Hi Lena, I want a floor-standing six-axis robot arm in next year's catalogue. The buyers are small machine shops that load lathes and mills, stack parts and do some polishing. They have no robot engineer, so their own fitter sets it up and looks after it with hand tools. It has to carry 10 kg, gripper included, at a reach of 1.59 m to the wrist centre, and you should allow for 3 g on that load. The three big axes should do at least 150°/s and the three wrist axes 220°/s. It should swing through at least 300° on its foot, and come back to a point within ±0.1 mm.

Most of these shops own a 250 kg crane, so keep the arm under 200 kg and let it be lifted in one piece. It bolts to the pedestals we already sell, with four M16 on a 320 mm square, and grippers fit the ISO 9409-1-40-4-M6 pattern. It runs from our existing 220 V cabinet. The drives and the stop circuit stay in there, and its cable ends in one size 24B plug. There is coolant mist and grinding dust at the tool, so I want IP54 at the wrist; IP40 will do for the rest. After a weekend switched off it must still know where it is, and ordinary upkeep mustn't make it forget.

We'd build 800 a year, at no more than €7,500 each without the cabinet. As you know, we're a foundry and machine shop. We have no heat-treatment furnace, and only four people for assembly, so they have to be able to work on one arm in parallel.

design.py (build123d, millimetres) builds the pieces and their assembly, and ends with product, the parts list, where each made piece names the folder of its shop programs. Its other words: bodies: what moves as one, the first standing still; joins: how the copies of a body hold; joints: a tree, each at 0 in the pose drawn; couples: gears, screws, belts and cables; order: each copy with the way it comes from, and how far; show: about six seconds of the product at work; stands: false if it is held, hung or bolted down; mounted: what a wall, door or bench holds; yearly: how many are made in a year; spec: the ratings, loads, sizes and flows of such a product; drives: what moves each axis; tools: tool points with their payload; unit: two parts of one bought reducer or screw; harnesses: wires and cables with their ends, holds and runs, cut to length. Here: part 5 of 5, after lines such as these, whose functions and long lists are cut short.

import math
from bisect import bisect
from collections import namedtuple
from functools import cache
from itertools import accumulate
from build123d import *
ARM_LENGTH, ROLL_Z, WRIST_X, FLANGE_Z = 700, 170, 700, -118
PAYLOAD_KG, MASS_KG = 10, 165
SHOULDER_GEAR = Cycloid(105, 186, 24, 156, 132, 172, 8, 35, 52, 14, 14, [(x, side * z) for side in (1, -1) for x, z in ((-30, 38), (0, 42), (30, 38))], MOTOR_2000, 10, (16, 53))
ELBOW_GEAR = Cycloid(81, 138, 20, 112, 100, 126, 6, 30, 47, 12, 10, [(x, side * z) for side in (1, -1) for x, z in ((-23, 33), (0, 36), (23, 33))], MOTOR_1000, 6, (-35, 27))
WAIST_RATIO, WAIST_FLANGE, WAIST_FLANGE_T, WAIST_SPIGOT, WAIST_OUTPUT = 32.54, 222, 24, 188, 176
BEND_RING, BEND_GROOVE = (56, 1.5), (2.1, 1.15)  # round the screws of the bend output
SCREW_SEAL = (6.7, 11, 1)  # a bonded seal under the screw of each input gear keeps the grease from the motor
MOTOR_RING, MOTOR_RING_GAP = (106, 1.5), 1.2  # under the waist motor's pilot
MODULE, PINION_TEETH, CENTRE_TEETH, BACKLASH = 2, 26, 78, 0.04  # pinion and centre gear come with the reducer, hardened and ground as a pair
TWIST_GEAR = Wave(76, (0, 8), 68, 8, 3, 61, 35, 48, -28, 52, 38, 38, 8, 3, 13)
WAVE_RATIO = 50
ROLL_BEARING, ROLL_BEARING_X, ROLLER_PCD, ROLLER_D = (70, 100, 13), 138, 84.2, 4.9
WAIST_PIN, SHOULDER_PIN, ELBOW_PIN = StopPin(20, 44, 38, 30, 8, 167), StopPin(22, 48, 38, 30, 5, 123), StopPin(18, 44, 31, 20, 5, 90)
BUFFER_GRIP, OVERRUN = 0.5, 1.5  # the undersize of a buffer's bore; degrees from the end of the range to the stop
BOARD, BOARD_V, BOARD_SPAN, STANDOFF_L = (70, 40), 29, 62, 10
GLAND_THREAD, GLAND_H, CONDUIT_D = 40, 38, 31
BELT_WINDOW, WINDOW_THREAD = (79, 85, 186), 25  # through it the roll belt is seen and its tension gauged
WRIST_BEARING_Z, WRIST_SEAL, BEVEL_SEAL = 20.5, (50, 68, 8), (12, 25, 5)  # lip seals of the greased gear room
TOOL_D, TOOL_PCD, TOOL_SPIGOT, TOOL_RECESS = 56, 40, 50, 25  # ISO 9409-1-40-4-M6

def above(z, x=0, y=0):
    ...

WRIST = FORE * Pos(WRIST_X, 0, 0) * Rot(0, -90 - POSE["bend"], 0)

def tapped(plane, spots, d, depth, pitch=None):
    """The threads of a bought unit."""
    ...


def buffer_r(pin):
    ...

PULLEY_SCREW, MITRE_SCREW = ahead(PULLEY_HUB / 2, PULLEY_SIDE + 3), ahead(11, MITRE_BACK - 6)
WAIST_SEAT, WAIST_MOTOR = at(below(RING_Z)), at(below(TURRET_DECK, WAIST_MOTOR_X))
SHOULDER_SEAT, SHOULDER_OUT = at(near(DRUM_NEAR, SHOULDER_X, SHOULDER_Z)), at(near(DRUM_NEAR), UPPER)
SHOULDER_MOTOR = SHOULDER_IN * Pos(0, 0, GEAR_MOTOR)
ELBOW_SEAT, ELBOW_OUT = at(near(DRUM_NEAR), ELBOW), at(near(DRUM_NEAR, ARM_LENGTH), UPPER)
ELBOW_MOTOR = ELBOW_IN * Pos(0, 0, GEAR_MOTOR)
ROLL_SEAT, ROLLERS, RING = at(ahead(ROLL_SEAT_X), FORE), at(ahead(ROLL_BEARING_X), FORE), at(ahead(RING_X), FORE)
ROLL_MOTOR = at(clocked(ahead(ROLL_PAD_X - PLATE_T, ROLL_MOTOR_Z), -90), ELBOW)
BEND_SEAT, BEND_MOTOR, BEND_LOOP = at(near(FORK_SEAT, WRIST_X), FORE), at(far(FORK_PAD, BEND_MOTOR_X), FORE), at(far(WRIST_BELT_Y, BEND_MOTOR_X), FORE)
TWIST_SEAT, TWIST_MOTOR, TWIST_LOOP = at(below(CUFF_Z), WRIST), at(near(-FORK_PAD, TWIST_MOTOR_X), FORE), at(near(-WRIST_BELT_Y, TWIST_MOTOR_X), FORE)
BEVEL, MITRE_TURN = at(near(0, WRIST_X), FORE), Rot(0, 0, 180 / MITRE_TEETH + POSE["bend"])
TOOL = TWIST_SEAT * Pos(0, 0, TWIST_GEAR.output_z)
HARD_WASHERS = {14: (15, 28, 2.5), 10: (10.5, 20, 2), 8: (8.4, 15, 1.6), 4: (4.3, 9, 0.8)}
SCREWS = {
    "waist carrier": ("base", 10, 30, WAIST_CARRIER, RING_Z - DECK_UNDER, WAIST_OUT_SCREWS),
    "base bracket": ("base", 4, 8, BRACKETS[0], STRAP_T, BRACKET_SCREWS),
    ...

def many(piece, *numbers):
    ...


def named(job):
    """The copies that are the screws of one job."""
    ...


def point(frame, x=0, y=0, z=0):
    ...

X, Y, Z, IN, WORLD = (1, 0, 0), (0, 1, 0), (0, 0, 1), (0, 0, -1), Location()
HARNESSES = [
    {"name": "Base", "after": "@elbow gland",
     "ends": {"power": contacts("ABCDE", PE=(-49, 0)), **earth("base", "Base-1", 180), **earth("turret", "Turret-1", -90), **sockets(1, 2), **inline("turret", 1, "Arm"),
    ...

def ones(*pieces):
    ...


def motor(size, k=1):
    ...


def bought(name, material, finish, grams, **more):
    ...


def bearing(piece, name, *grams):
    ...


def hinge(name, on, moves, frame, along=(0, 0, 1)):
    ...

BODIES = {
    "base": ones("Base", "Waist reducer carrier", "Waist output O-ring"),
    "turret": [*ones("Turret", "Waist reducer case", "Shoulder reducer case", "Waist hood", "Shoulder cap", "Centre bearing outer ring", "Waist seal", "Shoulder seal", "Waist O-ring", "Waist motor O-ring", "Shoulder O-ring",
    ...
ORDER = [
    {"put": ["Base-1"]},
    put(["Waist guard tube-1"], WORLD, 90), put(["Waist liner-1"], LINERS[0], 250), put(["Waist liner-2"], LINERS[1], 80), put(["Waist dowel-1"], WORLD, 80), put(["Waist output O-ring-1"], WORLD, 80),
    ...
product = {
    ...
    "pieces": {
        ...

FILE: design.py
        "Mitre gear": bought("mitre bevel gear, module 1.5, 20 teeth, hardened, bore 10, keyway", "alloy steel", "bright steel", 52, threads=tapped(MITRE_SCREW, [(0, 0)], 4, 4.5)),
        "Gear key": bought("parallel key DIN6885 A 3 x 3 x 10, steel C45", "steel C45", "bright steel", 0.7),
        "Pulley key": bought("parallel key DIN6885 A 4 x 4 x 16, steel C45", "steel C45", "bright steel", 1.9),
        "Set screw": {"bought": "ISO4026 M4x5"},
        **bearing("Centre bearing", "thin section bearing 60 x 78 x 10, radial, clearance C3, 11.4 kN", 52, 44, 14), **bearing("Wrist bearing", "thin section bearing 50 x 65 x 7, radial, sealed, clearance C3, 6.1 kN", 35, 17),
        **bearing("Roll bearing", "crossed roller bearing %g x %g x %g, split outer ring, greased, sealed both sides, 27.7 kN" % ROLL_BEARING, 200, 150),
        "Shaft bearing outer ring": {"bought": "BEARING 6901"}, "Shaft bearing inner ring": {"bought": "BEARING 6901"},
        "Bore circlip": bought("bore circlip DIN 472 24 x 1.2, groove 25.2 x 1.3", "spring steel", "blackened steel", 1.4, flexible=True),
        "Shaft circlip": bought("shaft circlip DIN 471 12 x 1, groove 11.5 x 1.1", "spring steel", "blackened steel", 0.5, flexible=True),
        **{f"{axis} seal": bought("rotary shaft seal %g x %g x %g, type A, nbr" % size, "rubber NBR", "black rubber", grams)
           for axis, size, grams in (("Waist", (45, 62, 7), 22), ("Shoulder", (35, 52, 7), 18), ("Elbow", (30, 47, 7), 16), ("Wrist", WRIST_SEAL, 26), ("Bevel", BEVEL_SEAL, 4))},

        "Waist motor O-ring": {"bought": "ORING %gx%g" % MOTOR_RING}, "Bend output O-ring": {"bought": "ORING %gx%g" % BEND_RING},
        **{f"{axis} output O-ring": bought(f"O-ring, NBR 70, cord 2, bore {bore}, laid in an oblong groove", "rubber NBR", "black rubber", 1) for axis, bore in (("Waist", 87), ("Shoulder", 95), ("Elbow", 72))},
        **{f"{axis} O-ring": {"bought": f"ORING {d - 4}x2"} for axis, d in (("Waist", WAIST_SPIGOT), ("Shoulder", SHOULDER_GEAR.spigot), ("Elbow", ELBOW_GEAR.spigot), ("Twist", TWIST_GEAR.back))},
        "Grease plug": bought("screw plug DIN908 M8x1, steel, hexagon socket 4, with bonded seal", "mild steel S235", "zinc steel", 5, threads=[{"male": True, "d": 8, "pitch": 1, "from": [0, 0, 0], "to": [0, 0, -8]}]),
        **{f"{size} buffer": bought(f"buffer sleeve {stop.d - BUFFER_GRIP} x {2 * buffer_r(stop):g} x {stop.buffer}, polyurethane 95 Shore A", "TPU", "black rubber", grams) for size, stop, grams in (("Large", WAIST_PIN, 26), ("Middle", SHOULDER_PIN, 16), ("Small", ELBOW_PIN, 9))},
        **{f"{place} dowel": bought(f"diamond locating pin {size}, straight, hardened and ground, shank p6, head f7", "bearing steel 100Cr6", "ground steel", grams)
           for place, size, grams in (("Waist", "8 x 20", 6.5), ("Shoulder", "10 x 24", 12.2), ("Elbow", "6 x 16", 2.9), ("Neck", "6 x 14", 2.6), ("Bend", "5 x 10", 1.3), ("Twist", "4 x 10", 0.8))},
        "Window plug": bought(f"screw plug M{WINDOW_THREAD} x 1.5, nylon, hexagon socket 8", "PA6", "black plastic", 5, threads=[{"male": True, "d": WINDOW_THREAD, "pitch": 1.5, "from": [0, 0, 0], "to": [0, 0, -8]}]),
        "Cable gland": bought("conduit gland M40 x 1.5, nylon, for 31 mm", "PA6", "white plastic", 70, threads=[{"male": True, "d": GLAND_THREAD, "pitch": 1.5, "from": [0, 0, 0], "to": [0, 0, -13]}]),
        "Gland nut": bought("locknut M40 x 1.5, nylon", "PA6", "white plastic", 8, threads=tapped(Plane.XY, [(0, 0)], GLAND_THREAD, 7, 1.5)),
        "Heavy connector": bought("heavy-duty modular connector, bulkhead housing 24B, earthed frame with crimp modules: two 4 x 40 A 830 V, two 8 x 16 A 400 V, one 12 x 10 A, one screened 20 x 4 A", "aluminium", "dark grey paint", 480),
        "Encoder battery": bought("lithium cell ER18505 3.6 V 4 Ah with leads", "steel", "blue plastic", 30),
        "Standoff": bought("hexagon standoff M3 x 10, male and female, brass", "brass", "brass", 2, threads=[{"male": True, "d": 3, "pitch": 0.5, "from": [0, 0, 0], "to": [0, 0, -4]}, *tapped(above(STANDOFF_L), [(0, 0)], 3, 7)]),
        "Pinion washer": bought("shaft end washer 6.6 x 30 x 3", "steel C45", "blackened steel", 16),
        "Washer": {"bought": "ISO7089 M5"},
        "Keeper washer": bought("large or penny washer ISO7093 M5, 15 x 1, zinc steel", "steel", "zinc steel", 1.2),
        "Bonded seal": bought("bonded seal M6, %g x %g x %g, nitrile, 400 bar" % SCREW_SEAL, "steel", "zinc steel", 0.35),
        **{f"{axis} washer": bought("hardened washer %g x %g x %g, 300 HV" % HARD_WASHERS[d], "steel C45", "zinc steel", grams) for axis, d, grams in (("Shoulder", 14, 8.6), ("Elbow", 10, 3.6), ("Neck", 8, 1.5), ("Bend", 4, 0.3))},
        "Earth washer": bought("serrated lock washer DIN 6798 A 5.3 x 10 x 0.6", "spring steel", "zinc steel", 0.3),
        **{f"Screw M{d}x{length}": {"bought": f"ISO4762 M{d}x{length}", "finish": "zinc steel"} for _, d, length, *_ in SCREWS.values()},
    },
    "bodies": {body: copies + [copy for job, row in SCREWS.items() if row[0] == body for copy in named(job)] for body, copies in BODIES.items()},
    "joins": [[f"{a}-1", f"{b}-1", "press"] for a, b in (
        ("Waist guard tube", "Base"), ("Waist dowel", "Base"), ("Waist seal", "Turret"), ("Shoulder seal", "Turret"), ("Elbow seal", "Elbow housing"), ("Wrist seal", "Wrist housing"), ("Bevel seal", "Bevel carrier"),
        ("Centre bearing inner ring", "Waist centre gear"), ("Wrist bearing outer ring", "Wrist housing"), ("Neck dowel", "Roll ring"), ("Shoulder dowel", "Upper arm"), ("Elbow dowel", "Upper arm"), ("Bend dowel", "Wrist housing"),
        ("Twist dowel", "Tool flange"))]
    + [[copy, f"{b}-1", join] for a, b, join in (("Shaft bearing inner ring", "Bevel shaft", "press"), ("Waist liner", "Waist guard tube", "snap")) for copy in many(a, 1, 2)]
    + [[copy, f"{axis} stop pin-1", "press"] for copy, axis in (("Large buffer-1", "Waist"), ("Middle buffer-1", "Shoulder"), ("Small buffer-1", "Elbow"))],
    "joints": [
        hinge("waist", "base", "turret", WAIST_SEAT, IN), hinge("centre gear", "turret", "centre gear", WAIST_SEAT, IN), hinge("waist rotor", "turret", "waist rotor", WAIST_MOTOR, IN),
        hinge("shoulder", "turret", "upper arm", SHOULDER_SEAT), hinge("shoulder rotor", "turret", "shoulder rotor", SHOULDER_MOTOR),
        hinge("elbow", "upper arm", "elbow", ELBOW_SEAT), hinge("elbow rotor", "elbow", "elbow rotor", ELBOW_MOTOR),
        hinge("roll", "elbow", "forearm", ROLL_SEAT), hinge("roll input", "elbow", "roll input", ROLL_SEAT), hinge("roll rotor", "elbow", "roll rotor", ROLL_MOTOR),
        hinge("bend", "forearm", "wrist", BEVEL), hinge("bend input", "forearm", "bend input", BEND_SEAT), hinge("bend rotor", "forearm", "bend rotor", BEND_MOTOR, IN),
        hinge("twist", "wrist", "flange", TOOL), hinge("twist input", "wrist", "twist input", TWIST_SEAT), hinge("twist rotor", "forearm", "twist rotor", TWIST_MOTOR),
        hinge("bevel shaft", "wrist", "bevel shaft", BEVEL),  # its bearings sit in the forearm; its turn is counted from the wrist, whose mitre gear takes it along
    ],
    "couples": [
        {"follows": "centre gear", "drive": "waist", "ratio": WAIST_RATIO, "between": ones("Waist centre gear", "Waist reducer carrier"), "unit": True},
        {"follows": "waist rotor", "drive": "centre gear", "ratio": -CENTRE_TEETH / PINION_TEETH, "between": ones("Waist pinion", "Waist centre gear")},
        {"follows": "shoulder rotor", "drive": "shoulder", "ratio": SHOULDER_GEAR.ratio, "between": ones("Shoulder input gear", "Shoulder reducer carrier"), "unit": True},
        {"follows": "elbow rotor", "drive": "elbow", "ratio": -ELBOW_GEAR.ratio, "between": ones("Elbow input gear", "Elbow reducer carrier"), "unit": True},
        *({"follows": f"{axis.lower()} input", "drive": axis.lower(), "ratio": -WAVE_RATIO, "between": ones(f"{axis} wave generator", f"{axis} reducer output"), "unit": True} for axis in ("Roll", "Bend", "Twist")),
        {"follows": "roll rotor", "drive": "roll input", "between": ["Roll motor pulley-1", "Roll pulley-1"], "belt": "Roll belt-1"},
        {"follows": "bend rotor", "drive": "bend input", "between": ["Motor pulley-1", "Bend pulley-1"], "belt": "Bend belt-1"},
        {"follows": "bevel shaft", "drive": "twist input", "ratio": -1, "between": many("Mitre gear", 1, 2)},
        {"follows": "twist rotor", "drive": "bevel shaft", "between": ["Motor pulley-2", "Twist pulley-1"], "belt": "Twist belt-1"},
    ],
    # Ratings: the lesser of the reducer's own and motor torque x ratio x efficiency (cycloidal 0.85, strain wave 0.7)
    "drives": [
        {"joint": "waist", "by": motor("Large")[::3], "rated": 490, "peak": 1225, "speed": 190, "brake": True},
        {"joint": "shoulder", "by": motor("Large", 2)[::3], "rated": 568, "peak": 1500, "speed": 173, "brake": True},
        {"joint": "elbow", "by": motor("Elbow")[::3], "rated": 218, "peak": 612, "speed": 223, "brake": True},
        {"joint": "roll", "by": motor("Roll")[::3], "rated": 51, "peak": 127, "speed": 250, "brake": True},
        {"joint": "bend", "by": motor("Wrist")[::3], "rated": 29.8, "peak": 73, "speed": 270, "brake": True},
        {"joint": "twist", "by": motor("Wrist", 2)[::3], "rated": 21, "peak": 44, "speed": 336, "brake": True, "with": "bend"},
    ],
    "tools": [{"on": "Tool flange-1", "at": point(WRIST, 0, 0, FLANGE_Z), "payload_kg": PAYLOAD_KG}],
    "harnesses": HARNESSES,
    "order": ORDER,
    "show": [
        {"move": {"waist": -55, "shoulder": -62, "elbow": 58, "bend": 4}, "seconds": 1.2},
        {"move": {"shoulder": -80, "elbow": 56, "bend": 24, "twist": 90}, "seconds": 0.8},
        {"move": {"shoulder": -45, "elbow": 60, "bend": -15}, "seconds": 0.8},
        {"move": {"waist": 60, "shoulder": -50, "elbow": 92, "roll": 90, "bend": 118, "twist": -180}, "seconds": 1.6},
        {"move": {"roll": -90, "twist": 180}, "seconds": 1.3},
        {"move": {"waist": 0, "shoulder": 0, "elbow": 0, "roll": 0, "bend": 0, "twist": 0}, "seconds": 1.4},
    ],
    "stands": False,
    "mounted": ["Base-1"],
    "spec": {"grams": 1000 * MASS_KG, "volts": 220,
             "loads": [{"on": "Tool flange-1", "newtons": 30 * PAYLOAD_KG, "way": [0, 0, -1]}],  # the payload at 3 g
             "mates": [["Tool flange-1", f"PCD {TOOL_PCD}"]]},
}
